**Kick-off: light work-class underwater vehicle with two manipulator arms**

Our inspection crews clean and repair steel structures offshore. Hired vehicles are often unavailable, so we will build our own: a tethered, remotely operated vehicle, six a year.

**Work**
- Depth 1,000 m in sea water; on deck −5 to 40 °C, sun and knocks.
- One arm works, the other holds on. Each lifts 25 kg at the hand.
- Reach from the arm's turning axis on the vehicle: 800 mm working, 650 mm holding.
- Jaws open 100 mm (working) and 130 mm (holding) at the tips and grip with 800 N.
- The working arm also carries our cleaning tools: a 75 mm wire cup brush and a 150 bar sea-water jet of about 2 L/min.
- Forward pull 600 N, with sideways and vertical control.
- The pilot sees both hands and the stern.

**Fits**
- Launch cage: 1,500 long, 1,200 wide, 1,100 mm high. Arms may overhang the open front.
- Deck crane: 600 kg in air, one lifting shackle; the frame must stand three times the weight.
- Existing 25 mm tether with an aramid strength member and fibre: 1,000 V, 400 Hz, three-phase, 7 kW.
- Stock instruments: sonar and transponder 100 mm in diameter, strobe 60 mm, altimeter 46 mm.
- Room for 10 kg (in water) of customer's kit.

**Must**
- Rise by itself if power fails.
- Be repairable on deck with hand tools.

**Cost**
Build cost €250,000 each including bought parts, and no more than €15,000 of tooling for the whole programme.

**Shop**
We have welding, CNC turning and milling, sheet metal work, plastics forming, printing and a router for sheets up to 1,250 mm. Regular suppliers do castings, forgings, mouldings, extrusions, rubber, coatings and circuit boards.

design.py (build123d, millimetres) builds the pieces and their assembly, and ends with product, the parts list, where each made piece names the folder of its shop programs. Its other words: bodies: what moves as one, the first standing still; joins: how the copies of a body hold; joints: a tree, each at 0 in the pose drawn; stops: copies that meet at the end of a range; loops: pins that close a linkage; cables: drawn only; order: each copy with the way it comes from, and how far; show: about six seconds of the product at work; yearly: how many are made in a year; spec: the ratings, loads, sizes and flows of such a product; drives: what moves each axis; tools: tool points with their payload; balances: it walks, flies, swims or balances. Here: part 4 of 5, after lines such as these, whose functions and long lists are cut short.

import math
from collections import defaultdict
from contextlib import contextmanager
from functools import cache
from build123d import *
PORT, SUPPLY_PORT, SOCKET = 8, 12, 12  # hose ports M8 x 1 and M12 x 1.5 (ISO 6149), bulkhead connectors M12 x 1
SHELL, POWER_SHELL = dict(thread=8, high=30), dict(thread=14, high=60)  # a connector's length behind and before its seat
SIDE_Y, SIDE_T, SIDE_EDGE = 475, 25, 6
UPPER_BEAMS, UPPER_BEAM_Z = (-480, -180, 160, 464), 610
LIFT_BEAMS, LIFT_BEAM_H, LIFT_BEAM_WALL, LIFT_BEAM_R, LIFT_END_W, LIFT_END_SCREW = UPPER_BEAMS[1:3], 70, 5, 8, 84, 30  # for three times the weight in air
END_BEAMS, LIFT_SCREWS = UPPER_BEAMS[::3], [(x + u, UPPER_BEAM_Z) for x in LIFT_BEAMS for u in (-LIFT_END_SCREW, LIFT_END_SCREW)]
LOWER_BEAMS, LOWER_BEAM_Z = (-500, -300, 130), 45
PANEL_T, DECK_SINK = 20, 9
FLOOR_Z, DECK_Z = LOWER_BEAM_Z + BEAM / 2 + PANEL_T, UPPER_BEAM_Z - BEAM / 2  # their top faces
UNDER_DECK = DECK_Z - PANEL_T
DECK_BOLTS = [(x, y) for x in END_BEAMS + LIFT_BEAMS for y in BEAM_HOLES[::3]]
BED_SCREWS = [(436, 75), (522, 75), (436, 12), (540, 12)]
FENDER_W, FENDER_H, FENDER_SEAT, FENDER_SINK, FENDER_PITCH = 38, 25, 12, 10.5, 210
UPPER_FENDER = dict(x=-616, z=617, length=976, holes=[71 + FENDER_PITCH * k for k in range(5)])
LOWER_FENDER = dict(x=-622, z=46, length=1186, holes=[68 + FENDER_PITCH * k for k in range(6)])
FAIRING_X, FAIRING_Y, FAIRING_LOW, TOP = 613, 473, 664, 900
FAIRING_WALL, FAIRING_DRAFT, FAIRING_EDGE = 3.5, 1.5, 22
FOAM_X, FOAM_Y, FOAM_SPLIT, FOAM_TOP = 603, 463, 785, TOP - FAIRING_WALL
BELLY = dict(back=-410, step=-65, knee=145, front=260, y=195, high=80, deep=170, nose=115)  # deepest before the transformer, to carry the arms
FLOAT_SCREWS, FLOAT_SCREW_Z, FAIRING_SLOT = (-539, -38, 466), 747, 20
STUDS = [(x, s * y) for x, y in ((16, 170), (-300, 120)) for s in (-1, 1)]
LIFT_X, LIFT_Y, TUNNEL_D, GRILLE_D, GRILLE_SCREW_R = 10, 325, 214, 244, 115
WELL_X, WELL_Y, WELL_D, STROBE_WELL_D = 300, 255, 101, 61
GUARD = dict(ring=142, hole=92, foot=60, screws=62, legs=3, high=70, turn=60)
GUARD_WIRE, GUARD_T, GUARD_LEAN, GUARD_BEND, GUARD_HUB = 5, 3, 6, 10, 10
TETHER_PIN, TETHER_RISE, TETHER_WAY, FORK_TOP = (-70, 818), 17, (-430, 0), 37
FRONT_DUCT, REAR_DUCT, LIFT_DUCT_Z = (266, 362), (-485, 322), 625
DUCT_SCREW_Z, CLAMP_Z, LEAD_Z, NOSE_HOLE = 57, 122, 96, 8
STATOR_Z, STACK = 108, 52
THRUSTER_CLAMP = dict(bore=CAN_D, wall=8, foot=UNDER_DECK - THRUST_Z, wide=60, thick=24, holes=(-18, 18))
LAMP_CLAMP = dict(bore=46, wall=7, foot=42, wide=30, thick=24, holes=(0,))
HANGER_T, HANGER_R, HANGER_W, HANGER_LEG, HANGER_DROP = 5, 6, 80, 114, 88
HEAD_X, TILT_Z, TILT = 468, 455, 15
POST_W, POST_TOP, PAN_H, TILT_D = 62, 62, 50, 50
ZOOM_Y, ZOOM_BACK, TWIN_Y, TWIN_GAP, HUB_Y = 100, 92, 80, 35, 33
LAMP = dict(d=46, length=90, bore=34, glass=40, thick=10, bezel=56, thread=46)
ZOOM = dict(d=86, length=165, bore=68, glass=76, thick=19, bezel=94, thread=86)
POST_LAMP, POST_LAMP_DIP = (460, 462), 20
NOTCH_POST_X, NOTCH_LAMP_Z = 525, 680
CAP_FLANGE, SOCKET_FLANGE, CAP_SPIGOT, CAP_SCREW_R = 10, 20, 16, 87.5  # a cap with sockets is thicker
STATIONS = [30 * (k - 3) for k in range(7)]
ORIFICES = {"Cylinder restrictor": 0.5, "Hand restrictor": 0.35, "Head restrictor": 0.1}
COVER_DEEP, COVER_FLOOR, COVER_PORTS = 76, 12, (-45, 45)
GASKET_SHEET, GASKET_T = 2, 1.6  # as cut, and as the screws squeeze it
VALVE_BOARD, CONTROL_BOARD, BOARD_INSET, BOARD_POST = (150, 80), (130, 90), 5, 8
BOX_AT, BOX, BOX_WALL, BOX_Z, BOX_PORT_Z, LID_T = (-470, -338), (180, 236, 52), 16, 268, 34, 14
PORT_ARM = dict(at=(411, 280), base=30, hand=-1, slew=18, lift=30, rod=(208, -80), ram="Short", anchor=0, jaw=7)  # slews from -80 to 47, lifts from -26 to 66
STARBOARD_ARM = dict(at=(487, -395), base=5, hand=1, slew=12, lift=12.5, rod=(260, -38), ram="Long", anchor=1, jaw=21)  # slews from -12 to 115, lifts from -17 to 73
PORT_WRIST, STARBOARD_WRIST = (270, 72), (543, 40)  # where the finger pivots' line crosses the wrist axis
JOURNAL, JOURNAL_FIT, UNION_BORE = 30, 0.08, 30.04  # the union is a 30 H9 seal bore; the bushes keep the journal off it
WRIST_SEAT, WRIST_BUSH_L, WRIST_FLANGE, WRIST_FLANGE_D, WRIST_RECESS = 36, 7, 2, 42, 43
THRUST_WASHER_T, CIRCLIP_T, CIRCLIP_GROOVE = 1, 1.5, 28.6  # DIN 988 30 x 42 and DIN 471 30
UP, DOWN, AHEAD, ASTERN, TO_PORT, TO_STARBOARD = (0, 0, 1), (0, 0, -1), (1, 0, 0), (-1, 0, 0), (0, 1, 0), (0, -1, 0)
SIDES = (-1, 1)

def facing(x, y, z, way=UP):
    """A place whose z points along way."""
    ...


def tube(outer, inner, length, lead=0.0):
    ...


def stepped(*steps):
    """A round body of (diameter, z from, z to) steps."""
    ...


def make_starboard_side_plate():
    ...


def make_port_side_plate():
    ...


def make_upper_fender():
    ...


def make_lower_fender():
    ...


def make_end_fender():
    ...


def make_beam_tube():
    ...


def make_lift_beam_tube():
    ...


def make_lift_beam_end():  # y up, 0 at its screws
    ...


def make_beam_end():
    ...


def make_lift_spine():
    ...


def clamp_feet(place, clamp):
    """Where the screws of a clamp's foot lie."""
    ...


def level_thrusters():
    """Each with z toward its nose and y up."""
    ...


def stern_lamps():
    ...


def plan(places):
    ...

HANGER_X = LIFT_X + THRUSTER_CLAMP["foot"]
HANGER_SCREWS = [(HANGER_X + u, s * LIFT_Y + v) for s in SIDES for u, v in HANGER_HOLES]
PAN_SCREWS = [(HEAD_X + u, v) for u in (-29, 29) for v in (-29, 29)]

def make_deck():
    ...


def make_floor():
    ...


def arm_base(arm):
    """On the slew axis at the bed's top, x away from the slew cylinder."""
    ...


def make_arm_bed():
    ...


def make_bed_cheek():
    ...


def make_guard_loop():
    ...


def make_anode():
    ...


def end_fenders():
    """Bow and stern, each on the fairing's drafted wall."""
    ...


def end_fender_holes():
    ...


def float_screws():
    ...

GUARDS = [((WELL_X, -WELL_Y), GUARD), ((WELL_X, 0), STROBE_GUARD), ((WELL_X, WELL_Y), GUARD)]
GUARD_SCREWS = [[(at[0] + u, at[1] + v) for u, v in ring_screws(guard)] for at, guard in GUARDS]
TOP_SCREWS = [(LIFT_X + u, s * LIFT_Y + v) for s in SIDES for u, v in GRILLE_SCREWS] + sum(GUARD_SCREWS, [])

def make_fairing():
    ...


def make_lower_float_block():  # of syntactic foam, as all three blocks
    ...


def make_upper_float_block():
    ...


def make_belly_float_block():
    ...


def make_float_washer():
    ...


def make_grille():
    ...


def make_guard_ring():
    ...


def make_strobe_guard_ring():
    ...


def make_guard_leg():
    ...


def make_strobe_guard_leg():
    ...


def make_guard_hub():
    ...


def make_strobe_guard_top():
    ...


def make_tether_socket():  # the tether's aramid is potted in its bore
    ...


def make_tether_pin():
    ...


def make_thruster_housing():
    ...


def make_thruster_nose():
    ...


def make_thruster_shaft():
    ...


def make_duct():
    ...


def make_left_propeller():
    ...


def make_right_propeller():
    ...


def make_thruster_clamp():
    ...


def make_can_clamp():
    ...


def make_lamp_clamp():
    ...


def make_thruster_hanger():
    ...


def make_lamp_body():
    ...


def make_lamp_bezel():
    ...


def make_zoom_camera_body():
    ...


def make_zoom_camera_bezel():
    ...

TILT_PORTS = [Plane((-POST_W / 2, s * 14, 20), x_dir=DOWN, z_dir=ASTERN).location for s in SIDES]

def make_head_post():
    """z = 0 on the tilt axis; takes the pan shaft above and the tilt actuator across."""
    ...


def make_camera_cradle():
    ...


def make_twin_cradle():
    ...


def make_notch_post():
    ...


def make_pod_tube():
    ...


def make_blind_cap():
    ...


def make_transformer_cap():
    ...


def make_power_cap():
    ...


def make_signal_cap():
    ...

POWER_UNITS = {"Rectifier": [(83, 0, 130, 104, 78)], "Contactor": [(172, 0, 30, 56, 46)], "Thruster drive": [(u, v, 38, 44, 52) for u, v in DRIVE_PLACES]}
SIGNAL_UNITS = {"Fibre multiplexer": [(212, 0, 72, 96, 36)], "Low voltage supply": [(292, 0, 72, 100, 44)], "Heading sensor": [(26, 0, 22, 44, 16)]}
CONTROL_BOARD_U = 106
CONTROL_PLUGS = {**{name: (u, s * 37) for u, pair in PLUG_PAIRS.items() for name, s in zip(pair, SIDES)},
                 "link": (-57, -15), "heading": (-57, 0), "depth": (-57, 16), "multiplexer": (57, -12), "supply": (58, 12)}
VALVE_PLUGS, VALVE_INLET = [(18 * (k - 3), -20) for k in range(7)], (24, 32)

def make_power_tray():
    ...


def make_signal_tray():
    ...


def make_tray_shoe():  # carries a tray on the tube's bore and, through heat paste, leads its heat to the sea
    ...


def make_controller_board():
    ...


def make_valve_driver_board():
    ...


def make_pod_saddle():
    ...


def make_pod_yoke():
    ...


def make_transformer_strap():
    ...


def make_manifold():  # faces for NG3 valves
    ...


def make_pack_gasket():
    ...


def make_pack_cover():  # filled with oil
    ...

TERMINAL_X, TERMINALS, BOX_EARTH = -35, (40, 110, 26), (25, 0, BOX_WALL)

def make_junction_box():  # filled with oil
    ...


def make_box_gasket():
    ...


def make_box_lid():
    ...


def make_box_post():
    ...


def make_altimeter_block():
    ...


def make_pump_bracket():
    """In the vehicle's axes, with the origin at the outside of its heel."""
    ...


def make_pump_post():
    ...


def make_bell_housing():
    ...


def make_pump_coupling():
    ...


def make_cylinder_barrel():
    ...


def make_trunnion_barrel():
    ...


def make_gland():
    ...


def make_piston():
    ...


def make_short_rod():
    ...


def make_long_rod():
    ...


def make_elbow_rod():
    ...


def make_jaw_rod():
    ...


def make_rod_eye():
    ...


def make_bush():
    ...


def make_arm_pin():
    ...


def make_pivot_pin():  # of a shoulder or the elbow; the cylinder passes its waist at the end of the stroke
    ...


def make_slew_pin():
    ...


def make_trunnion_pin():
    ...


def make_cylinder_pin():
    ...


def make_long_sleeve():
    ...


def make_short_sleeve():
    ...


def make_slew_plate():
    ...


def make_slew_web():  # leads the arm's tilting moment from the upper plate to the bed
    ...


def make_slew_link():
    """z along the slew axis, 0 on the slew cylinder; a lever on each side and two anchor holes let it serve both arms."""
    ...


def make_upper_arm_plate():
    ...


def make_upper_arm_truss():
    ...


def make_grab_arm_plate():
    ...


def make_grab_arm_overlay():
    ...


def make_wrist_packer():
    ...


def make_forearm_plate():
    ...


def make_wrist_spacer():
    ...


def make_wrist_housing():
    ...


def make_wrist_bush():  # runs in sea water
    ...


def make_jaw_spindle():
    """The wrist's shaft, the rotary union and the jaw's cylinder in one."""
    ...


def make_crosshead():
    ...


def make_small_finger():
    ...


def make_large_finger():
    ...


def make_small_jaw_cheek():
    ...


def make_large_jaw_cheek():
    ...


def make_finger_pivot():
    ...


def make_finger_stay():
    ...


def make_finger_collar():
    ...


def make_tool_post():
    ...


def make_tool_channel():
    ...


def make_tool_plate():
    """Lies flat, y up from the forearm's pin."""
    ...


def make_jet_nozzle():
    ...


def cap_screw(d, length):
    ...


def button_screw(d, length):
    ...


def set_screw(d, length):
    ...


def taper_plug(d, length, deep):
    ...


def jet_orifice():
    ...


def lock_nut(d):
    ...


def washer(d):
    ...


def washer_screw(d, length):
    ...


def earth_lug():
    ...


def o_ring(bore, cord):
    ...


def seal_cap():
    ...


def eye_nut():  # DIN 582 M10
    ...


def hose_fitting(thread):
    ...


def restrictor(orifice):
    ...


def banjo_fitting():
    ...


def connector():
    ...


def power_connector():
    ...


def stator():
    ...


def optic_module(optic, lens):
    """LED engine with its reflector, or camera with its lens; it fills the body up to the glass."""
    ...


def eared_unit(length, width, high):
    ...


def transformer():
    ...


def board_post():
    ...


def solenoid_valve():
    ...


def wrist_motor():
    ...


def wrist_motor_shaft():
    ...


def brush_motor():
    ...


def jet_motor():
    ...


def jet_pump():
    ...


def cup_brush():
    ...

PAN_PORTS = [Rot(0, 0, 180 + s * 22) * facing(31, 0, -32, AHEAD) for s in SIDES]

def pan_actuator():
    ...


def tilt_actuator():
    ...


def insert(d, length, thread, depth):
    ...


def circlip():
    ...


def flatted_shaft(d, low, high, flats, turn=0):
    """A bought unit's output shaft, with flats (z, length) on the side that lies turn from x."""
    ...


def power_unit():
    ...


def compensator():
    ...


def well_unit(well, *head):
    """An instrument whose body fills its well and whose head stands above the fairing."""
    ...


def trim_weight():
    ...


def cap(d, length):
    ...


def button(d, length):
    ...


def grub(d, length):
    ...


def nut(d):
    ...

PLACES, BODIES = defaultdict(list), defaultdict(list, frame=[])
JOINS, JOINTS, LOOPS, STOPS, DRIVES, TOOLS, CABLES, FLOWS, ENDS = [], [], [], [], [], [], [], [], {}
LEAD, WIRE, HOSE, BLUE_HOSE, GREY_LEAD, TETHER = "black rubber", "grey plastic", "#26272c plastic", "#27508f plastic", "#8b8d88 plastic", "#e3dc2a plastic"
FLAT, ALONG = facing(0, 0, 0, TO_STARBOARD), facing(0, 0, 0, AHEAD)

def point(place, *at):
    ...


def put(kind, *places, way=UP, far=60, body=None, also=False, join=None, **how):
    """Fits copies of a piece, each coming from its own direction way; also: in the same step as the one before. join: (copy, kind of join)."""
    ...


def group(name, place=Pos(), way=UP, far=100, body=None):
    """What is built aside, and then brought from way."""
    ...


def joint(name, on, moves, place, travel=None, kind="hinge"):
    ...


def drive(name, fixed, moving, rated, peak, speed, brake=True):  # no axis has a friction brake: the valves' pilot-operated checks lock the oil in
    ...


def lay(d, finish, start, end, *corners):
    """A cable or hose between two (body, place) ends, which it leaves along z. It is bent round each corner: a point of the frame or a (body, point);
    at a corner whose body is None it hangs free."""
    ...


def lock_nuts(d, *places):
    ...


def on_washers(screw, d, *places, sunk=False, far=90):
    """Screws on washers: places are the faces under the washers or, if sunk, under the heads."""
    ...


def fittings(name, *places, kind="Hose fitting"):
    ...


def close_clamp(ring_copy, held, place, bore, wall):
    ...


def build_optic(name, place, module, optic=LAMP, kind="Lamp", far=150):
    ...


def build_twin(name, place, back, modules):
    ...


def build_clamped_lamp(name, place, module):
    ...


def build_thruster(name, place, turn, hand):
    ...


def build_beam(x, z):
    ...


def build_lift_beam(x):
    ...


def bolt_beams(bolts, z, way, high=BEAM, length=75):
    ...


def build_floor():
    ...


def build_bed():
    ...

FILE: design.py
def build_head():
    top, at = Pos(HEAD_X, 0, UNDER_DECK), Pos(HEAD_X, 0, TILT_Z)
    tilted = at * Rot(0, TILT, 0)
    pan_case = put("Pan actuator case", top, way=DOWN)
    pan_shaft = put("Pan actuator shaft", top, body="head post", also=True)
    put(cap(6, 25), *[facing(*p, UNDER_DECK - 8, DOWN) for p in PAN_SCREWS])
    fittings("pan", *[top * p for p in PAN_PORTS])
    with group("head post", way=DOWN, body="head post"):
        put("Head post", at)
        tilt_case = put("Tilt actuator case", at * FLAT, far=100)
        tilt_shaft = put("Tilt actuator shaft", tilted * FLAT, body="head", also=True)
        put(grub(6, 6), at * facing(POST_W / 2, 0, 0, AHEAD))
        fittings("tilt", *[at * p for p in TILT_PORTS])
        with group("zoom camera on its cradle", way=TO_STARBOARD, body="head"):
            seat = tilted * Pos(0, -ZOOM_Y) * Rot(0, 90, 0)
            cradle = put("Camera cradle", seat)
            close_clamp(cradle, build_optic("zoom camera", seat * Pos(0, 0, -ZOOM_BACK), "Zoom camera module", ZOOM, "Zoom camera", 220), seat, ZOOM["d"], 6)
        with group("head lamps", way=TO_PORT, body="head"):
            build_twin("head lamp", tilted * Pos(0, TWIN_Y) * Rot(0, 90, 0) * Rot(0, 0, 180), 58, ["LED engine"] * 2)
        put(grub(6, 6), *[tilted * facing(13, s * (HUB_Y + 9), 0, AHEAD) for s in SIDES], body="head")
    put(grub(6, 20), at * facing(29, 0, POST_TOP - 13, AHEAD), body="head post")
    joint("pan", "frame", "head post", at, (-70, 70))  # both actuators have their stops inside
    joint("tilt", "head post", "head", at * facing(0, 0, 0, TO_PORT), (-60 - TILT, 60 - TILT))
    drive("pan", pan_case, pan_shaft, 25, 29, 20)
    drive("tilt", tilt_case, tilt_shaft, 25, 29, 20)
    return tilted


def build_deck():
    put("Deck", Pos(0, 0, DECK_Z))
    with group("lift frame"):
        aft = build_lift_beam(LIFT_BEAMS[0])
        spine = put("Lift spine", FLAT, way=AHEAD, join=(aft, "weld"))
        with group("fore lift beam", way=AHEAD):
            JOINS.append([spine, build_lift_beam(LIFT_BEAMS[1]), "weld"])
    for x in END_BEAMS:
        with group(f"upper beam at {x}"):
            build_beam(x, UPPER_BEAM_Z)
    bolt_beams(DECK_BOLTS[:4], UNDER_DECK, DOWN)
    bolt_beams(DECK_BOLTS[4:], UNDER_DECK, DOWN, LIFT_BEAM_H, 110)
    sunk = lambda feet: [Pos(*p, DECK_Z - DECK_SINK) for p in plan(feet)]
    for name, s in (("starboard", -1), ("port", 1)):
        place = Plane((LIFT_X, s * LIFT_Y, LIFT_DUCT_Z), x_dir=TO_PORT, z_dir=DOWN).location
        with group(name + " lift thruster on its hanger", way=DOWN, far=150):
            build_thruster(name + " lift thruster", place, 90 + 90 * s, "Right" if s < 0 else "Left")
            put("Thruster hanger", Pos(HANGER_X, s * LIFT_Y, UNDER_DECK) * Rot(180, 0, 0), way=AHEAD)
            put(cap(8, 16), *[p * Pos(0, 0, HANGER_T) for p in clamp_feet(place * Pos(0, 0, CLAMP_Z), THRUSTER_CLAMP)])
    put(cap(6, 20), *[facing(*p, UNDER_DECK - HANGER_T, DOWN) for p in HANGER_SCREWS])
    for name, place, s in zip(("starboard bow", "port bow", "starboard stern", "port stern"), level_thrusters(), SIDES * 2):
        with group(name + " thruster in its clamp", way=DOWN):
            build_thruster(name + " thruster", place, 90 + 90 * s, "Right" if s < 0 else "Left")
        on_washers(cap(8, 20), 8, *sunk(clamp_feet(place * Pos(0, 0, CLAMP_Z), THRUSTER_CLAMP)), sunk=True)
    for name, place, module in zip(("starboard stern lamp", "stern camera", "port stern lamp"), stern_lamps(), ("LED engine", "Mono camera module", "LED engine")):
        build_clamped_lamp(name, place, module)
        on_washers(cap(8, 20), 8, *sunk(clamp_feet(place, LAMP_CLAMP)), sunk=True)
    put("Notch post", Pos(NOTCH_POST_X, 0, DECK_Z))
    on_washers(cap(8, 35), 8, facing(NOTCH_POST_X, 0, UNDER_DECK, DOWN))
    seat = Pos(NOTCH_POST_X, 0, NOTCH_LAMP_Z) * Rot(0, 90, 0) * Rot(0, 0, -90)
    with group("notch pair"):
        build_twin("notch", seat, 40, ["LED engine", "Mono camera module"])
    put(grub(6, 6), seat * Pos(0, TWIN_Y - HUB_Y - 9, 13.98))
    tilted = build_head()

    with group("lower float", far=320):
        block = put("Lower float block", Pos())
        put("Fender insert", *[p * Pos(0, 0, -FAIRING_WALL) for p in end_fender_holes()], join=(block, "glue"))
        put("Side insert", *float_screws(), join=(block, "glue"))
    socket = Pos(TETHER_PIN[0], 0, TETHER_PIN[1]) * Rot(0, TETHER_RISE - 90, 0) * Rot(0, 0, 180)
    put("Tether socket", socket)
    put("Tether pin", socket * facing(0, -16, 0, TO_STARBOARD))
    lock_nuts(10, socket * facing(0, 16, 0, TO_PORT))
    ENDS["socket"] = socket
    upper_block = put("Upper float block", Pos(), far=140)
    put("Top insert", *[Pos(*p, FOAM_TOP) for p in TOP_SCREWS], join=(upper_block, "glue"))
    put("Short float stud", *[Pos(*p, 892) for p in STUDS[2:]], far=520)
    put("Float washer", *[Pos(*p, FOAM_TOP - 22) for p in STUDS[2:]])
    put(nut(10), *[Pos(*p, FOAM_TOP - 19) for p in STUDS[2:]])
    for (at, guard), kind in zip(GUARDS, ("Transponder", "Strobe", "Sonar")):
        put(kind, Pos(*at, FOAM_SPLIT), far=130)
    put("Fairing", Pos(), far=260)
    put("Long float stud", *[Pos(*p, TOP + 12) for p in STUDS[:2]], far=610)
    put("Eye nut", *[Pos(*p, TOP) * Rot(0, 0, 45) for p in STUDS[:2]])
    put("Belly float block", Pos(), way=DOWN, far=260)
    seats = [facing(x, y, UNDER_DECK - BELLY["deep" if x > BELLY["step"] else "high"], DOWN) for x, y in STUDS]
    put("Float washer", *seats)
    put(nut(10), *[p * Pos(0, 0, 3) for p in seats])
    put("End fender", *end_fenders())
    put(cap(6, 30), *[p * Pos(0, 0, FENDER_SEAT) for p in end_fender_holes()])
    put("Grille", *[Pos(LIFT_X, s * LIFT_Y, TOP) for s in SIDES])
    put(button(4, 16), *[Pos(*p, TOP + GUARD_T) for p in TOP_SCREWS[:8]])
    for k, (at, guard) in enumerate(GUARDS, 1):
        kind, seat = "Guard" if guard is GUARD else "Strobe guard", Pos(*at, TOP)
        with group(f"guard {k}", far=120):
            foot = put(kind + " ring", seat)
            legs = [put(kind + " leg", seat * Pos(0, 0, GUARD_T) * Rot(0, 0, guard["turn"] + 360 * n / guard["legs"]), way=AHEAD, join=(foot, "weld")) for n in range(guard["legs"])]
            if guard is GUARD:
                top = put("Guard hub", seat * Pos(0, 0, GUARD_T + guard["high"]) * Rot(0, 0, 30))
            else:
                top = put("Strobe guard top", seat * Pos(0, 0, GUARD_T + guard["high"] + GUARD_WIRE / 2))
            JOINS.extend([top, leg, "weld"] for leg in legs)
        put(button(4, 16), *[Pos(*p, TOP + GUARD_T) for p in GUARD_SCREWS[k - 1]], far=20)
    return tilted


def side_screws(screw, d, s, points, seat):
    on_washers(screw, d, *[facing(x, s * (SIDE_Y + SIDE_T - seat), z, (0, s, 0)) for x, z in points], sunk=True)


def screw_lower(s):
    side_screws(cap(10, 25), 10, s, [(x, LOWER_BEAM_Z) for x in LOWER_BEAMS], 11)


def screw_upper(s):
    side_screws(cap(10, 25), 10, s, [(x, UPPER_BEAM_Z) for x in END_BEAMS], 11)
    side_screws(button(10, 30), 10, s, LIFT_SCREWS, 6)
    side_screws(button(8, 40), 8, s, [(x, FLOAT_SCREW_Z) for x in FLOAT_SCREWS], 4)


def build_side(name, s):
    with group(name + " side", way=(0, s, 0), far=150):
        put(name.capitalize() + " side plate", Pos(0, s * (SIDE_Y + SIDE_T / 2)) * FLAT)
        seat = Pos(POST_LAMP[0], s * (SIDE_Y - LAMP_CLAMP["foot"]), POST_LAMP[1]) * Rot(0, 90 + POST_LAMP_DIP, 0) * Rot(0, 0, 90 - 90 * s)
        build_clamped_lamp(name + " post lamp", seat, "LED engine")
        side_screws(button(8, 30), 8, s, [POST_LAMP], 4)
    screw_lower(s)


build_floor()
build_side("starboard", -1)
with group("arm bed", way=TO_PORT, far=1100):
    ARMS = build_bed()
side_screws(button(8, 30), 8, -1, BED_SCREWS, 4)
with group("deck and float", far=650):
    HEAD = build_deck()
screw_upper(-1)
build_side("port", 1)
side_screws(button(8, 30), 8, 1, BED_SCREWS, 4)
screw_upper(1)
for s in SIDES:
    for kind, rail in (("Upper fender", UPPER_FENDER), ("Lower fender", LOWER_FENDER)):
        seat = facing(rail["x"], s * (SIDE_Y + SIDE_T), rail["z"], (0, s, 0))
        put(kind, seat)
        put(cap(6, 30), *[seat * Pos(u, 0, FENDER_SEAT) for u in rail["holes"]])


# ---------------------------------------------------------------- cables and hoses where they run inside the frame
def tip(name, k=0):
    return ENDS[name][k]


def out_of(end, far):
    """The corner that lies far out from an end, on the same body."""
    return end[0], point(end[1], 0, 0, far)


def behind(end, shell=SHELL):
    """A connector's inner end."""
    return end[0], end[1] * facing(0, 0, -shell["high"] - shell["thread"], DOWN)


def on(body, place, *at):
    return body, point(place, *at)


def lay_tether():
    socket = ENDS["socket"]
    lay(25, TETHER, ("frame", socket * Pos(0, 0, 80)), ("frame", facing(-1000, 0, 1011, AHEAD)), (-285, 0, 884), (-420, 0, 962), (-590, 0, 1016))
    back = TETHER_WAY[0]
    lay(14, TETHER, ("frame", socket * facing(10, 0, 58, AHEAD)), tip("box", 2), on("frame", socket, 62, 0, 58), (-230, 0, 850), (back, 0, 850), (back, 0, 515),
        (-450, -135, 495), out_of(tip("box", 2), 50))
    lay(12, LEAD, tip("box", 1), tip("primary"), out_of(tip("box", 1), 50), (-605, -100, 370), out_of(tip("primary"), 50))
    terminals = Pos(BOX_AT[0] + TERMINAL_X, BOX_AT[1] + TERMINALS[1] / 2, BOX_Z + BOX_PORT_Z)
    for k, shell in enumerate((SHELL, POWER_SHELL, POWER_SHELL)):
        lay(4, WIRE, behind(tip("box", k), shell), ("frame", terminals * facing(12 * (k - 1), 0, 0, TO_PORT)))
    for name, d in (("primary", 8), ("secondary", POWER_LOOM)):
        lay(d, WIRE, behind(tip(name), POWER_SHELL), ("frame", tip(name)[1] * Pos(0, 0, -POWER_SHELL["high"] - SOCKET_FLANGE - CAP_SPIGOT - 20)))


def from_pod(name, k, d, finish, end, rise, *corners, inside):
    """Out of socket k of a housing, up to the height rise, and on to end; inside, a wire goes on to a place on the tray."""
    socket, tray_at = tip(name, k), ENDS[name + " tray"]
    x, y, z = out_of(socket, 42 + (250 - socket[1].position.Z) / 3)[1]
    if end:
        lay(d, finish, socket, end, (x, y, z), *[(x, y, rise)] * bool(rise), *corners)
    u, v, high = inside
    _, across, up = (tray_at.inverse() * socket[1]).position
    over = [(9, across, up), (9, 0.5 * across, WIRE_WAY), (u, 0.5 * v, WIRE_WAY)] if u > 150 or name == "power" else [(u, across, max(up, high + 16))]
    lay(3, WIRE, behind(socket), ("frame", tray_at * Pos(u, v, high)), *[point(tray_at, *p) for p in over])


WIRE_WAY = 94  # above the trays
POWER_LEAD, POWER_LOOM = 18, 10  # 4 x 10 mm2 in its sheath; its three live cores inside a housing


def lay_power():
    unit = lambda kind, k=0: (*POWER_UNITS[kind][k][:2], POWER_UNITS[kind][k][4])
    inlet, tray_at, (middle, _, length, _, tall) = tip("power inlet"), ENDS["power tray"], POWER_UNITS["Rectifier"][0]
    lay(POWER_LEAD, LEAD, inlet, tip("secondary"), out_of(inlet, 66), out_of(tip("secondary"), 66))
    lay(POWER_LOOM, WIRE, behind(inlet, POWER_SHELL), ("frame", tray_at * facing(middle - length / 2, 0, tall - POWER_LOOM / 2, ASTERN)))
    from_pod("power", 3, 8, LEAD, tip("signal", 0), 0, out_of(tip("signal", 0), 63), inside=(80, 30, unit("Rectifier")[2]))
    lead = tip("power unit lead")
    from_pod("power", 0, 10, LEAD, lead, 0, (10, -245, 160), (-470, -245, 150), out_of(lead, 50), inside=(unit("Contactor")[0], -22, unit("Contactor")[2]))
    sockets = iter(enumerate((4, 1, 5, 7, 2, 6)))
    for side, s in (("starboard", -1), ("port", 1)):
        for name, rise, corners in (("bow", 335, [(60, s * 212, 368), (150, s * 212, 450)]), ("stern", 315, [(-25, s * 212, 320)] if s < 0 else [(15, 205, 315)]), ("lift", 325, [(10, s * 208, 335)])):
            end, (drive_number, k) = tip(f"{side} {name} thruster"), next(sockets)
            from_pod("power", k, 9, LEAD, end, rise, *corners, out_of(end, 42), inside=unit("Thruster drive", drive_number))
    switch, _, top = unit("Contactor")
    lay(6, WIRE, ("frame", tray_at * facing(148, 0, 30, AHEAD)), ("frame", tray_at * facing(switch - 15, 0, 30, ASTERN)))
    from_pod("power", 3, 8, LEAD, None, 0, inside=(switch, 22, top))  # the coil
    for u, v, _, _, high in POWER_UNITS["Thruster drive"]:  # the 150 V bus
        lay(3, WIRE, ("frame", tray_at * Pos(switch + 8, v / 4, top)), ("frame", tray_at * Pos(u - 10, v / 2, high)), point(tray_at, switch + 8, v / 4, 68), point(tray_at, u - 10, v / 2, 68))


def lay_signals():
    unit = lambda kind, u=0, v=0: (SIGNAL_UNITS[kind][0][0] + u, v, SIGNAL_UNITS[kind][0][4])
    plug = lambda name: (CONTROL_BOARD_U + CONTROL_PLUGS[name][0], CONTROL_PLUGS[name][1], BOARD_POST + 8)
    from_pod("signal", 0, 8, LEAD, None, 0, inside=unit("Low voltage supply"))
    from_pod("signal", 3, 8, TETHER, tip("box", 0), 335, (-60, 175, 335), (-480, 175, 335), out_of(tip("box", 0), 300), inside=unit("Fibre multiplexer", 20))
    for side, n in (("port", 4), ("starboard", 10)):
        from_pod("signal", n, 8, LEAD, tip(side + " pack"), 325, out_of(tip(side + " pack"), 50), inside=plug(side + " pack"))
    from_pod("signal", 1, 7, GREY_LEAD, tip("altimeter"), 305, (10, -180, 305), (-200, -210, 380), out_of(tip("altimeter"), 45), inside=plug("altimeter"))
    from_pod("signal", 9, 8, LEAD, ("frame", facing(WELL_X, WELL_Y, FOAM_SPLIT, DOWN)), 360, (100, 206, 380), (200, 212, 535), (WELL_X, WELL_Y, 535), inside=plug("sonar"))
    for name, k, s in (("starboard post lamp", 2, -1), ("port post lamp", 8, 1)):
        from_pod("signal", k, 7, LEAD, tip(name), 345, (100, s * 290, 345), (372, s * 425, 335), out_of(tip(name), 36), inside=plug(name))
    for n, (name, k) in enumerate((("port stern lamp", 14), ("stern camera", 13), ("starboard stern lamp", 17))):
        end, high, low = tip(name), 558 - 9 * n, 372 - 9 * n
        from_pod("signal", k, 7, LEAD, end, low, (-30, 216, low), (-130, 212, high), (-455, 208, high), out_of(end, 34), inside=plug(name) if "lamp" in name else unit("Fibre multiplexer", -20, -25))
    for name, k, s, inside in (("notch a", 12, 1, plug("notch lamp")), ("notch b", 11, -1, unit("Fibre multiplexer", -20, 25))):
        from_pod("signal", k, 7, LEAD, tip(name), 388, (150, s * 45, 388), (290, s * 45, 450), (290, s * 45, 552), (415, s * 45, 552), out_of(tip(name), 40), inside=inside)
    for name, k, y, inside in (("zoom camera", 5, -60, unit("Fibre multiplexer", -20)), ("head lamp a", 7, 50, plug("head lamps")), ("head lamp b", 16, 65, plug("head lamps"))):
        end = tip(name)
        from_pod("signal", k, 7, LEAD, end, 378, (200, y, 378), (None, (290, y, 330)), (None, out_of(end, 90)[1]), inside=inside)
    from_pod("signal", 15, 5, LEAD, ("frame", facing(HEAD_X - 31, 0, UNDER_DECK - 16, ASTERN)), 392, (150, 0, 392), (290, 0, 455), (290, 0, UNDER_DECK - 16), inside=plug("pan"))
    from_pod("signal", 6, 5, LEAD, ("head post", facing(HEAD_X - POST_W / 2, 0, TILT_Z, ASTERN)), 384, (180, 10, 384), (300, 10, 450), (None, (360, 0, 380)), inside=plug("tilt"))
    tray_at = ENDS["signal tray"]
    for kind, name in (("Fibre multiplexer", "multiplexer"), ("Low voltage supply", "supply"), ("Heading sensor", "heading")):
        (u, _, high), (start, v, low) = unit(kind), plug(name)
        lay(3, WIRE, ("frame", tray_at * Pos(start, v, low)), ("frame", tray_at * Pos(u, v, high)), *[point(tray_at, x, v, high + 16) for x in (start, u)])
    for name, end in (("link", behind(tip("signal", 0))), ("depth", ENDS["depth sensor"])):
        u, v, low = plug(name)
        lay(3, WIRE, end, ("frame", tray_at * Pos(u, v, low)), out_of(end, 38), point(tray_at, u, v, (tray_at.inverse() * end[1]).position.Z + 14))
    for side in ("starboard", "port"):
        at, board_z = ENDS[side + " pack inside"], GASKET_T + COVER_DEEP - BOARD_POST - 8
        lay(3, WIRE, behind(tip(side + " pack")), ("frame", at * facing(-VALVE_INLET[0], VALVE_INLET[1], board_z - 2, DOWN)))
        for u, (x, y) in zip(STATIONS, VALVE_PLUGS):
            lay(3, WIRE, ("frame", at * facing(x, y, board_z, DOWN)), ("frame", at * Pos(u, -40, 32)))


def lay_oil():
    for k in range(2):
        for side, s, n in (("port", 1, k), ("starboard", -1, 2 + k)):
            start, end, high = tip("power unit", n), tip(side + " supply", k), 240 + 12 * k
            x = start[1].position.X
            astern = [(x, -205, high), (-440, -246, high)] if s < 0 else []
            lay(10, BLUE_HOSE, start, end, out_of(start, high - 198), *astern, (-100, s * 252, high), (50, s * 312, end[1].position.Z), out_of(end, 44))
    lay(7, BLUE_HOSE, tip("compensator 1"), tip("box oil"))
    lay(8, BLUE_HOSE, tip("compensator 2"), tip("reservoir"), out_of(tip("compensator 2"), 90), out_of(tip("reservoir"), 50))
    start, end = tip("compensator 2", 1), tip("port pack oil")
    lay(7, BLUE_HOSE, start, end, out_of(start, 130), (-440, 245, 355), (-60, 245, 355), out_of(end, 84))
    start, end = tip("port pack oil", 1), tip("starboard pack oil")
    lay(7, BLUE_HOSE, start, end, out_of(start, 40), out_of(end, 40))
    for k, (side, s) in enumerate((("port", 1), ("starboard", -1))):  # each side's thrusters in a row
        start, oil = tip("compensator 3", k), lambda name, n: tip(f"{side} {name} thruster oil", n)
        across = [(-330, 222, 400), (-345, 205, 476), (-345, -205, 476)] if s < 0 else []
        lay(7, BLUE_HOSE, start, oil("stern", 0), out_of(start, 100), (-365, 255 + 10 * k, 320), *across, out_of(oil("stern", 0), 40))
        lay(7, BLUE_HOSE, oil("stern", 1), oil("lift", 0), out_of(oil("stern", 1), 30), (-80, s * 232, 500), out_of(oil("lift", 0), 30))
        lay(7, BLUE_HOSE, oil("lift", 1), oil("bow", 0), out_of(oil("lift", 1), 30), (110, s * 230, 490), out_of(oil("bow", 0), 40))

def from_pack(side, n, end, *corners, bight=False):
    start = tip(side + " ports", n)
    x, y, z = out_of(start, BIGHT_H if bight else 46 - 12 * (n % 2))[1]
    lay(HOSE_D, HOSE, start, end, (x, y, z), *[(x + BIGHT_L, y, z)] * bight, *corners)


HOSE_D, HOSE_PITCH = 7, 8
BIGHT_H, BIGHT_L = 90, 100  # over the valve pack: slack that the elbow's hoses give up as the shoulder is lowered


def in_bundle(n):
    """Across and up in a bundle of two layers."""
    return HOSE_PITCH * (n // 2 - 2), HOSE_PITCH * (n % 2)


def over_slew(side, arm, n):
    """A bundle's way from the frame over the slew axis onto the slew link."""
    (v, w), link = in_bundle(n), Pos(*arm["at"], 0) * Rot(0, 0, arm["slew"])
    return [on("frame", arm_base(arm), -150, v + 50 * arm["hand"], 185 + w), on(None, arm_base(arm), -70, v, 175 + w), on(side + " slew link", link, 25, v, 192 + w)]


def lay_arm(side, arm, first):
    """The hoses of slew and shoulder, from port number first of the side's valve pack."""
    for k in range(2):
        slew, lift = tip(side + " slew", k), tip(side + " shoulder", k)
        x, y, z = out_of(slew, 45)[1]
        from_pack(side, first + k, slew, (225, y + 40 * arm["hand"], 300), (x + 20, y + 25 * arm["hand"], 225), (None, (x, y, z)))
        reach = 46 - 10 * k
        from_pack(side, first + 2 + k, lift, *over_slew(side, arm, 10 + k), (None, point(lift[1], 0, 0, reach)[:2] + [235]), out_of(lift, reach))


def lay_port_arm():
    (upper, fore), link, hand = ARMS["port"], "port upper arm", "port forearm"
    lay_arm("port", PORT_ARM, 2)

    def along(n, last):
        v, w = in_bundle(n)
        return [*over_slew("port", PORT_ARM, n), on(None, upper, 30, v, 62 + w), *[on(link, upper, u, v, z + w) for u, z in ((110, 88), (214, 108), (370, 104))[:last]]]

    for k in range(2):
        elbow, wrist, jaw, brush = (tip(name, k) for name in ("port elbow", "port wrist", "port jaw", "brush"))
        from_pack("port", 6 + k, elbow, *along(8 + k, k), (None, out_of(elbow, 50)[1]), bight=True)
        for n, end, z in ((k, wrist, PORT_WRIST[1]), (2 + k, jaw, 130)):
            v, w = in_bundle(n)
            from_pack("port", 8 + n, end, *along(n, 3), on(None, upper, 500, v, 135 + w), on(None, fore, -120, v, z + 30), (hand, out_of(end, 60 + 90 * (end is jaw))[1]))
        v, w = in_bundle(4 + k)
        from_pack("port", 12 + k, brush, *along(4 + k, 3), on(None, upper, 560, v, 150 + w), on(None, fore, -50, v, 195 + w), out_of(brush, 70))
    v, w = in_bundle(6)
    start, end = tip("jet pump"), tip("nozzle")
    lay(8, HOSE, start, end, out_of(start, 115), (470, 255, 250), *along(6, 3)[2:], on(None, upper, 570, v, 160), on(None, fore, -40, v, 205), on(hand, fore, 82, 0, 245), out_of(end, 60))
    for k in range(2):
        end = tip("jet motor", k)
        from_pack("port", k, end, (330, -40 - 12 * k, 330), (420, -200, 320 - 12 * k), (end[1].position.X, -275, 310), out_of(end, 55))


def lay_starboard_arm():
    upper, link = ARMS["starboard"], "starboard upper arm"
    lay_arm("starboard", STARBOARD_ARM, 4)
    for k in range(2):
        for n, name, z in ((2 + k, "starboard wrist", STARBOARD_WRIST[1] + 12), (4 + k, "starboard jaw", 84)):
            (v, w), end = in_bundle(n), tip(name, k)
            from_pack("starboard", 6 + n, end, *over_slew("starboard", STARBOARD_ARM, n), on(None, upper, 30, v, 56 + w), on(link, upper, 130, v, z + w), out_of(end, 45))
        pan, tilt = tip("pan", k), tip("tilt", k)
        from_pack("starboard", k, pan, (290, -60 * SIDES[k], 440), out_of(pan, 110))
        from_pack("starboard", 2 + k, tilt, (260, 20 * SIDES[k], 400), (310, 20 * SIDES[k], 440), (None, (380, 20 * SIDES[k], 380)))


for lay_some in (lay_tether, lay_power, lay_signals, lay_oil, lay_port_arm, lay_starboard_arm):
    lay_some()

THRUSTERS = [j["name"] for j in JOINTS if j["name"].endswith("thruster")]


def depth(body):
    return next((1 + depth(j["on"]) for j in JOINTS if j["moves"] == body), 0)


def copies(kind, piece):
    return [place * piece for place in PLACES[kind]]


if __name__ == "__main__":
    assembly = Compound(children=[
        *copies("Starboard side plate", make_starboard_side_plate()),  # Starboard side plate
        *copies("Port side plate", make_port_side_plate()),  # Port side plate
        *copies("Floor", make_floor()),  # Floor
        *copies("Deck", make_deck()),  # Deck
        *copies("Upper fender", make_upper_fender()),  # Upper fender
        *copies("Lower fender", make_lower_fender()),  # Lower fender
        *copies("End fender", make_end_fender()),  # End fender
        *copies("Pack gasket", make_pack_gasket()),  # Pack gasket
        *copies("Box gasket", make_box_gasket()),  # Box gasket
        *copies("Fairing", make_fairing()),  # Fairing
        *copies("Lower float block", make_lower_float_block()),  # Lower float block
        *copies("Upper float block", make_upper_float_block()),  # Upper float block
        *copies("Belly float block", make_belly_float_block()),  # Belly float block
        *copies("Anode", make_anode()),  # Anode
        *copies("Duct", make_duct()),  # Duct
        *copies("Right propeller", make_right_propeller()),  # Right propeller
        *copies("Left propeller", make_left_propeller()),  # Left propeller
        *copies("Pod saddle", make_pod_saddle()),  # Pod saddle
        *copies("Pod yoke", make_pod_yoke()),  # Pod yoke
        *copies("Transformer strap", make_transformer_strap()),  # Transformer strap
        *copies("Altimeter block", make_altimeter_block()),  # Altimeter block
        *copies("Box lid", make_box_lid()),  # Box lid
        *copies("Long sleeve", make_long_sleeve()),  # Long sleeve
        *copies("Short sleeve", make_short_sleeve()),  # Short sleeve
        *copies("Finger collar", make_finger_collar()),  # Finger collar
        *copies("Controller board", make_controller_board()),  # Controller board
        *copies("Valve driver board", make_valve_driver_board()),  # Valve driver board
        *copies("Beam tube", make_beam_tube()),  # Beam tube
        *copies("Beam end", make_beam_end()),  # Beam end
        *copies("Lift beam tube", make_lift_beam_tube()),  # Lift beam tube
        *copies("Lift beam end", make_lift_beam_end()),  # Lift beam end
        *copies("Lift spine", make_lift_spine()),  # Lift spine
        *copies("Arm bed", make_arm_bed()),  # Arm bed
        *copies("Bed cheek", make_bed_cheek()),  # Bed cheek
        *copies("Guard loop", make_guard_loop()),  # Guard loop
        *copies("Float washer", make_float_washer()),  # Float washer
        *copies("Grille", make_grille()),  # Grille
        *copies("Guard ring", make_guard_ring()),  # Guard ring
        *copies("Strobe guard ring", make_strobe_guard_ring()),  # Strobe guard ring
        *copies("Guard leg", make_guard_leg()),  # Guard leg
        *copies("Guard hub", make_guard_hub()),  # Guard hub
        *copies("Strobe guard leg", make_strobe_guard_leg()),  # Strobe guard leg
        *copies("Strobe guard top", make_strobe_guard_top()),  # Strobe guard top
        *copies("Tether socket", make_tether_socket()),  # Tether socket
        *copies("Thruster hanger", make_thruster_hanger()),  # Thruster hanger
        *copies("Head post", make_head_post()),  # Head post
        *copies("Notch post", make_notch_post()),  # Notch post
        *copies("Pod tube", make_pod_tube()),  # Pod tube
        *copies("Blind cap", make_blind_cap()),  # Blind cap
        *copies("Transformer cap", make_transformer_cap()),  # Transformer cap
        *copies("Power cap", make_power_cap()),  # Power cap
        *copies("Signal cap", make_signal_cap()),  # Signal cap
        *copies("Pump bracket", make_pump_bracket()),  # Pump bracket
        *copies("Pump post", make_pump_post()),  # Pump post
        *copies("Box post", make_box_post()),  # Box post
        *copies("Pump coupling", make_pump_coupling()),  # Pump coupling
        *copies("Cylinder pin", make_cylinder_pin()),  # Cylinder pin
        *copies("Upper arm truss", make_upper_arm_truss()),  # Upper arm truss
        *copies("Grab arm overlay", make_grab_arm_overlay()),  # Grab arm overlay
        *copies("Wrist spacer", make_wrist_spacer()),  # Wrist spacer
        *copies("Small jaw cheek", make_small_jaw_cheek()),  # Small jaw cheek
        *copies("Large jaw cheek", make_large_jaw_cheek()),  # Large jaw cheek
        *copies("Finger pivot", make_finger_pivot()),  # Finger pivot
        *copies("Finger stay", make_finger_stay()),  # Finger stay
        *copies("Thruster clamp", make_thruster_clamp()),  # Thruster clamp
        *copies("Can clamp", make_can_clamp()),  # Can clamp
        *copies("Lamp clamp", make_lamp_clamp()),  # Lamp clamp
        *copies("Manifold", make_manifold()),  # Manifold
        *copies("Pack cover", make_pack_cover()),  # Pack cover
        *copies("Junction box", make_junction_box()),  # Junction box
        *copies("Bell housing", make_bell_housing()),  # Bell housing
        *copies("Slew plate", make_slew_plate()),  # Slew plate
        *copies("Slew web", make_slew_web()),  # Slew web
        *copies("Slew link", make_slew_link()),  # Slew link
        *copies("Upper arm plate", make_upper_arm_plate()),  # Upper arm plate
        *copies("Grab arm plate", make_grab_arm_plate()),  # Grab arm plate
        *copies("Wrist packer", make_wrist_packer()),  # Wrist packer
        *copies("Forearm plate", make_forearm_plate()),  # Forearm plate
        *copies("Wrist housing", make_wrist_housing()),  # Wrist housing
        *copies("Small finger", make_small_finger()),  # Small finger
        *copies("Large finger", make_large_finger()),  # Large finger
        *copies("Camera cradle", make_camera_cradle()),  # Camera cradle
        *copies("Twin cradle", make_twin_cradle()),  # Twin cradle
        *copies("Power tray", make_power_tray()),  # Power tray
        *copies("Signal tray", make_signal_tray()),  # Signal tray
        *copies("Tray shoe", make_tray_shoe()),  # Tray shoe
        *copies("Tool channel", make_tool_channel()),  # Tool channel
        *copies("Bush", make_bush()),  # Bush
        *copies("Wrist bush", make_wrist_bush()),  # Wrist bush
        *copies("Tether pin", make_tether_pin()),  # Tether pin
        *copies("Thruster housing", make_thruster_housing()),  # Thruster housing
        *copies("Thruster nose", make_thruster_nose()),  # Thruster nose
        *copies("Thruster shaft", make_thruster_shaft()),  # Thruster shaft
        *copies("Lamp body", make_lamp_body()),  # Lamp body
        *copies("Lamp bezel", make_lamp_bezel()),  # Lamp bezel
        *copies("Zoom camera body", make_zoom_camera_body()),  # Zoom camera body
        *copies("Zoom camera bezel", make_zoom_camera_bezel()),  # Zoom camera bezel
        *copies("Cylinder barrel", make_cylinder_barrel()),  # Cylinder barrel
        *copies("Trunnion barrel", make_trunnion_barrel()),  # Trunnion barrel
        *copies("Short rod", make_short_rod()),  # Short rod
        *copies("Long rod", make_long_rod()),  # Long rod
        *copies("Elbow rod", make_elbow_rod()),  # Elbow rod
        *copies("Jaw rod", make_jaw_rod()),  # Jaw rod
        *copies("Gland", make_gland()),  # Gland
        *copies("Piston", make_piston()),  # Piston
        *copies("Rod eye", make_rod_eye()),  # Rod eye
        *copies("Crosshead", make_crosshead()),  # Crosshead
        *copies("Arm pin", make_arm_pin()),  # Arm pin
        *copies("Pivot pin", make_pivot_pin()),  # Pivot pin
        *copies("Slew pin", make_slew_pin()),  # Slew pin
        *copies("Trunnion pin", make_trunnion_pin()),  # Trunnion pin
        *copies("Jaw spindle", make_jaw_spindle()),  # Jaw spindle
        *copies("Tool post", make_tool_post()),  # Tool post
        *copies("Tool plate", make_tool_plate()),  # Tool plate
        *copies("Jet nozzle", make_jet_nozzle()),  # Jet nozzle
        *copies("Top insert", insert(7.9, 24, 4, 12)),  # Top insert
        *copies("Long float stud", stepped((10, -530, 0))),  # Long float stud
        *copies("Short float stud", stepped((10, -420, 0))),  # Short float stud
        *copies("Eye nut", eye_nut()),  # Eye nut
        *copies("Side insert", insert(15.9, 40, 8, 22)),  # Side insert
        *copies("Fender insert", insert(11.9, 36, 6, 18)),  # Fender insert
        *copies("Drive pin", stepped((4, 0, 30))),  # Drive pin
        *copies("Crosshead pin", stepped((10, 0, 40))),  # Crosshead pin
        *copies("Bearing 6002 inner ring", tube(20.4, 15, 9)),  # Bearing 6002 inner ring
        *copies("Bearing 6002 outer ring", tube(32, 20.6, 9)),  # Bearing 6002 outer ring
        *copies("Clamp screw", washer_screw(8, 40)),  # Clamp screw
        *copies("Earth lug", earth_lug()),  # Earth lug
        *copies("Bonded seal", tube(14, 8.7, 1)),  # Bonded seal
        *copies("Circlip", circlip()),  # Circlip
        *copies("Shaft seal", tube(30.1, 15, 7)),  # Shaft seal
        *copies("Thrust washer", tube(WRIST_FLANGE_D, JOURNAL, THRUST_WASHER_T)),  # Thrust washer
        *copies("Rod seal", tube(22, 15, 4)),  # Rod seal
        *copies("Wiper", tube(22.5, 15.4, 4)),  # Wiper
        *copies("Piston seal", tube(33, 26, 4)),  # Piston seal
        *copies("Rotary seal cap", seal_cap()),  # Rotary seal cap
        *copies("Guide band", tube(31.95, 29, 4)),  # Guide band
        *copies("Hose fitting", hose_fitting(PORT)),  # Hose fitting
        *copies("Cylinder restrictor", restrictor(ORIFICES["Cylinder restrictor"])),  # Cylinder restrictor
        *copies("Hand restrictor", restrictor(ORIFICES["Hand restrictor"])),  # Hand restrictor
        *copies("Head restrictor", restrictor(ORIFICES["Head restrictor"])),  # Head restrictor
        *copies("Banjo fitting", banjo_fitting()),  # Banjo fitting
        *copies("Supply fitting", hose_fitting(SUPPLY_PORT)),  # Supply fitting
        *copies("Gallery plug", taper_plug(SUPPLY_PORT, 10, 9)),  # Gallery plug
        *copies("Port plug", taper_plug(PORT, 8, 6)),  # Port plug
        *copies("Oil way plug", set_screw(5, 4)),  # Oil way plug
        *copies("Jet orifice", jet_orifice()),  # Jet orifice
        *copies("Connector", connector()),  # Connector
        *copies("Power connector", power_connector()),  # Power connector
        *copies("High voltage connector", power_connector()),  # High voltage connector
        *copies("Depth sensor", stepped((SOCKET, -8, 0), (19, 0, 26))),  # Depth sensor
        *copies("Thruster stator", stator()),  # Thruster stator
        *copies("Thruster rotor", tube(48, 16.97, STACK)),  # Thruster rotor
        *copies("Lamp glass", stepped((LAMP["glass"], 0, LAMP["thick"]))),  # Lamp glass
        *copies("Zoom camera glass", stepped((ZOOM["glass"], 0, ZOOM["thick"]))),  # Zoom camera glass
        *copies("LED engine", optic_module(LAMP, 10)),  # LED engine
        *copies("Mono camera module", optic_module(LAMP, 16)),  # Mono camera module
        *copies("Zoom camera module", optic_module(ZOOM, 44)),  # Zoom camera module
        *copies("Pan actuator case", pan_actuator()),  # Pan actuator case
        *copies("Pan actuator shaft", flatted_shaft(20, TILT_Z + POST_TOP - 26 - UNDER_DECK, 35.9 - PAN_H, [(TILT_Z + POST_TOP - 13 - UNDER_DECK, 12)])),  # Pan actuator shaft
        *copies("Tilt actuator case", tilt_actuator()),  # Tilt actuator case
        *copies("Tilt actuator shaft", flatted_shaft(16, -HUB_Y - 18, HUB_Y + 18, [(s * (HUB_Y + 9), 10) for s in SIDES])),  # Tilt actuator shaft
        *copies("Wrist motor case", wrist_motor()),  # Wrist motor case
        *copies("Wrist motor shaft", wrist_motor_shaft()),  # Wrist motor shaft
        *copies("Brush motor case", brush_motor()),  # Brush motor case
        *copies("Brush motor shaft", stepped((12, -19.9, 40), (18, 40, 50), (12, 50, 63))),  # Brush motor shaft
        *copies("Cup brush", cup_brush()),  # Cup brush
        *copies("Jet motor case", jet_motor()),  # Jet motor case
        *copies("Jet motor shaft", flatted_shaft(16, -19.9, 33, [(22, 12)], 90)),  # Jet motor shaft
        *copies("Jet pump case", jet_pump()),  # Jet pump case
        *copies("Jet pump shaft", flatted_shaft(16, -19.9, 40, [(29, 12)], 90)),  # Jet pump shaft
        *copies("Hydraulic power unit", power_unit()),  # Hydraulic power unit
        *copies("Compensator", compensator()),  # Compensator
        *copies("Solenoid valve", solenoid_valve()),  # Solenoid valve
        *copies("Transformer", transformer()),  # Transformer
        *copies("Rectifier", eared_unit(*POWER_UNITS["Rectifier"][0][2:])),  # Rectifier
        *copies("Contactor", eared_unit(*POWER_UNITS["Contactor"][0][2:])),  # Contactor
        *copies("Thruster drive", eared_unit(*POWER_UNITS["Thruster drive"][0][2:])),  # Thruster drive
        *copies("Low voltage supply", eared_unit(*SIGNAL_UNITS["Low voltage supply"][0][2:])),  # Low voltage supply
        *copies("Fibre multiplexer", eared_unit(*SIGNAL_UNITS["Fibre multiplexer"][0][2:])),  # Fibre multiplexer
        *copies("Heading sensor", eared_unit(*SIGNAL_UNITS["Heading sensor"][0][2:])),  # Heading sensor
        *copies("Terminal block", eared_unit(*TERMINALS)),  # Terminal block
        *copies("Board post", board_post()),  # Board post
        *copies("Altimeter", stepped((46, -22, 132), (34, 132, 158), (16, 158, 168))),  # Altimeter
        *copies("Sonar", well_unit(WELL_D, (88, 0, 54), (80, 54, 58))),  # Sonar
        *copies("Transponder", well_unit(WELL_D, (54, 0, 62))),  # Transponder
        *copies("Strobe", well_unit(STROBE_WELL_D, (50, 0, 30), (42, 30, 64), (30, 64, 72))),  # Strobe
        *copies("Trim weight", trim_weight()),  # Trim weight
        *copies("Cap screw M8x75, nylon patch", cap_screw(8, 75)),  # Cap screw M8x75, nylon patch
        *copies("Washer M8", washer(8)),  # Washer M8
        *copies("Lock nut M8", lock_nut(8)),  # Lock nut M8
        *copies("Cap screw M6x70, nylon patch", cap_screw(6, 70)),  # Cap screw M6x70, nylon patch
        *copies("Cap screw M8x40, nylon patch", cap_screw(8, 40)),  # Cap screw M8x40, nylon patch
        *copies("O-ring 160x3", o_ring(160, 3)),  # O-ring 160x3
        *copies("Cap screw M4x20, nylon patch", cap_screw(4, 20)),  # Cap screw M4x20, nylon patch
        *copies("Cap screw M6x10, nylon patch", cap_screw(6, 10)),  # Cap screw M6x10, nylon patch
        *copies("Cap screw M6x12, nylon patch", cap_screw(6, 12)),  # Cap screw M6x12, nylon patch
        *copies("Cap screw M4x12, nylon patch", cap_screw(4, 12)),  # Cap screw M4x12, nylon patch
        *copies("Cap screw M4x8, nylon patch", cap_screw(4, 8)),  # Cap screw M4x8, nylon patch
        *copies("Cap screw M4x30, nylon patch", cap_screw(4, 30)),  # Cap screw M4x30, nylon patch
        *copies("Cap screw M3x6, nylon patch", cap_screw(3, 6)),  # Cap screw M3x6, nylon patch
        *copies("Cap screw M3x40, nylon patch", cap_screw(3, 40)),  # Cap screw M3x40, nylon patch
        *copies("Cap screw M5x55, nylon patch", cap_screw(5, 55)),  # Cap screw M5x55, nylon patch
        *copies("Cap screw M6x30, nylon patch", cap_screw(6, 30)),  # Cap screw M6x30, nylon patch
        *copies("Washer M6", washer(6)),  # Washer M6
        *copies("Cap screw M6x20, nylon patch", cap_screw(6, 20)),  # Cap screw M6x20, nylon patch
        *copies("Cap screw M8x35, nylon patch", cap_screw(8, 35)),  # Cap screw M8x35, nylon patch
        *copies("Cap screw M6x45, nylon patch", cap_screw(6, 45)),  # Cap screw M6x45, nylon patch
        *copies("Cap screw M6x60, nylon patch", cap_screw(6, 60)),  # Cap screw M6x60, nylon patch
        *copies("Cap screw M8x30, nylon patch", cap_screw(8, 30)),  # Cap screw M8x30, nylon patch
        *copies("Cap screw M5x30, nylon patch", cap_screw(5, 30)),  # Cap screw M5x30, nylon patch
        *copies("Washer M5", washer(5)),  # Washer M5
        *copies("O-ring 40x2", o_ring(40, 2)),  # O-ring 40x2
        *copies("Button screw M8x30, nylon patch", button_screw(8, 30)),  # Button screw M8x30, nylon patch
        *copies("Cap screw M10x25, nylon patch", cap_screw(10, 25)),  # Cap screw M10x25, nylon patch
        *copies("Washer M10", washer(10)),  # Washer M10
        *copies("Cap screw M8x16, nylon patch", cap_screw(8, 16)),  # Cap screw M8x16, nylon patch
        *copies("Cap screw M8x20, nylon patch", cap_screw(8, 20)),  # Cap screw M8x20, nylon patch
        *copies("Set screw M6x10, nylon patch", set_screw(6, 10)),  # Set screw M6x10, nylon patch
        *copies("Washer M12", washer(12)),  # Washer M12
        *copies("Lock nut M12", lock_nut(12)),  # Lock nut M12
        *copies("O-ring 29x2", o_ring(29, 2)),  # O-ring 29x2
        *copies("O-ring 9x1.8", o_ring(9, 1.8)),  # O-ring 9x1.8
        *copies("Set screw M5x6, nylon patch", set_screw(5, 6)),  # Set screw M5x6, nylon patch
        *copies("Cap screw M10x30, nylon patch", cap_screw(10, 30)),  # Cap screw M10x30, nylon patch
        *copies("O-ring 25x1.8", o_ring(25, 1.8)),  # O-ring 25x1.8
        *copies("Cap screw M6x16, nylon patch", cap_screw(6, 16)),  # Cap screw M6x16, nylon patch
        *copies("Button screw M6x20, nylon patch", button_screw(6, 20)),  # Button screw M6x20, nylon patch
        *copies("Cap screw M5x20, nylon patch", cap_screw(5, 20)),  # Cap screw M5x20, nylon patch
        *copies("Button screw M6x12, nylon patch", button_screw(6, 12)),  # Button screw M6x12, nylon patch
        *copies("Cap screw M8x25, nylon patch", cap_screw(8, 25)),  # Cap screw M8x25, nylon patch
        *copies("Cap screw M10x45, nylon patch", cap_screw(10, 45)),  # Cap screw M10x45, nylon patch
        *copies("Button screw M6x35, nylon patch", button_screw(6, 35)),  # Button screw M6x35, nylon patch
        *copies("Cap screw M8x110, nylon patch", cap_screw(8, 110)),  # Cap screw M8x110, nylon patch
        *copies("O-ring 84x2", o_ring(84, 2)),  # O-ring 84x2
        *copies("Lock nut M10", lock_nut(10)),  # Lock nut M10
        *copies("Set screw M6x6, nylon patch", set_screw(6, 6)),  # Set screw M6x6, nylon patch
        *copies("Cap screw M6x25, nylon patch", cap_screw(6, 25)),  # Cap screw M6x25, nylon patch
        *copies("O-ring 76x2", o_ring(76, 2)),  # O-ring 76x2
        *copies("Set screw M6x20, nylon patch", set_screw(6, 20)),  # Set screw M6x20, nylon patch
        *copies("Button screw M4x16, nylon patch", button_screw(4, 16)),  # Button screw M4x16, nylon patch
        *copies("Button screw M10x30, nylon patch", button_screw(10, 30)),  # Button screw M10x30, nylon patch
        *copies("Button screw M8x40, nylon patch", button_screw(8, 40)),  # Button screw M8x40, nylon patch
    ])

SHOWN = ("pan", "tilt", "port slew stroke", "port shoulder stroke", "port elbow stroke", "port wrist", "port jaw", "brush", "jet pump",
         "starboard slew stroke", "starboard shoulder stroke", "starboard wrist", "starboard jaw")
POSES = [(35, 15, -12, 18, -40, 0, 15, 0, 0, 0, 18, 0, 0),
         (-35, 0, 10, 18, -55, 90, 15, 0, 0, 22, 10, 90, 0),
         (0, 30, 10, 0, -10, 90, -7, 720, 720, 22, 0, 90, -21),
         (0, 0, 0, 0, 0, 0, 0, 1440, 1440, 0, 0, 0, 0)]
# Working oil; the proof pressure of the dry housings; what the compensators hold above the sea.
PRESSURES = {140: ("Cylinder barrel", "Trunnion barrel", "Manifold"), 126: ("Pod tube", "Blind cap", "Transformer cap", "Power cap", "Signal cap"),
             0.5: ("Junction box", "Box lid", "Pack cover")}
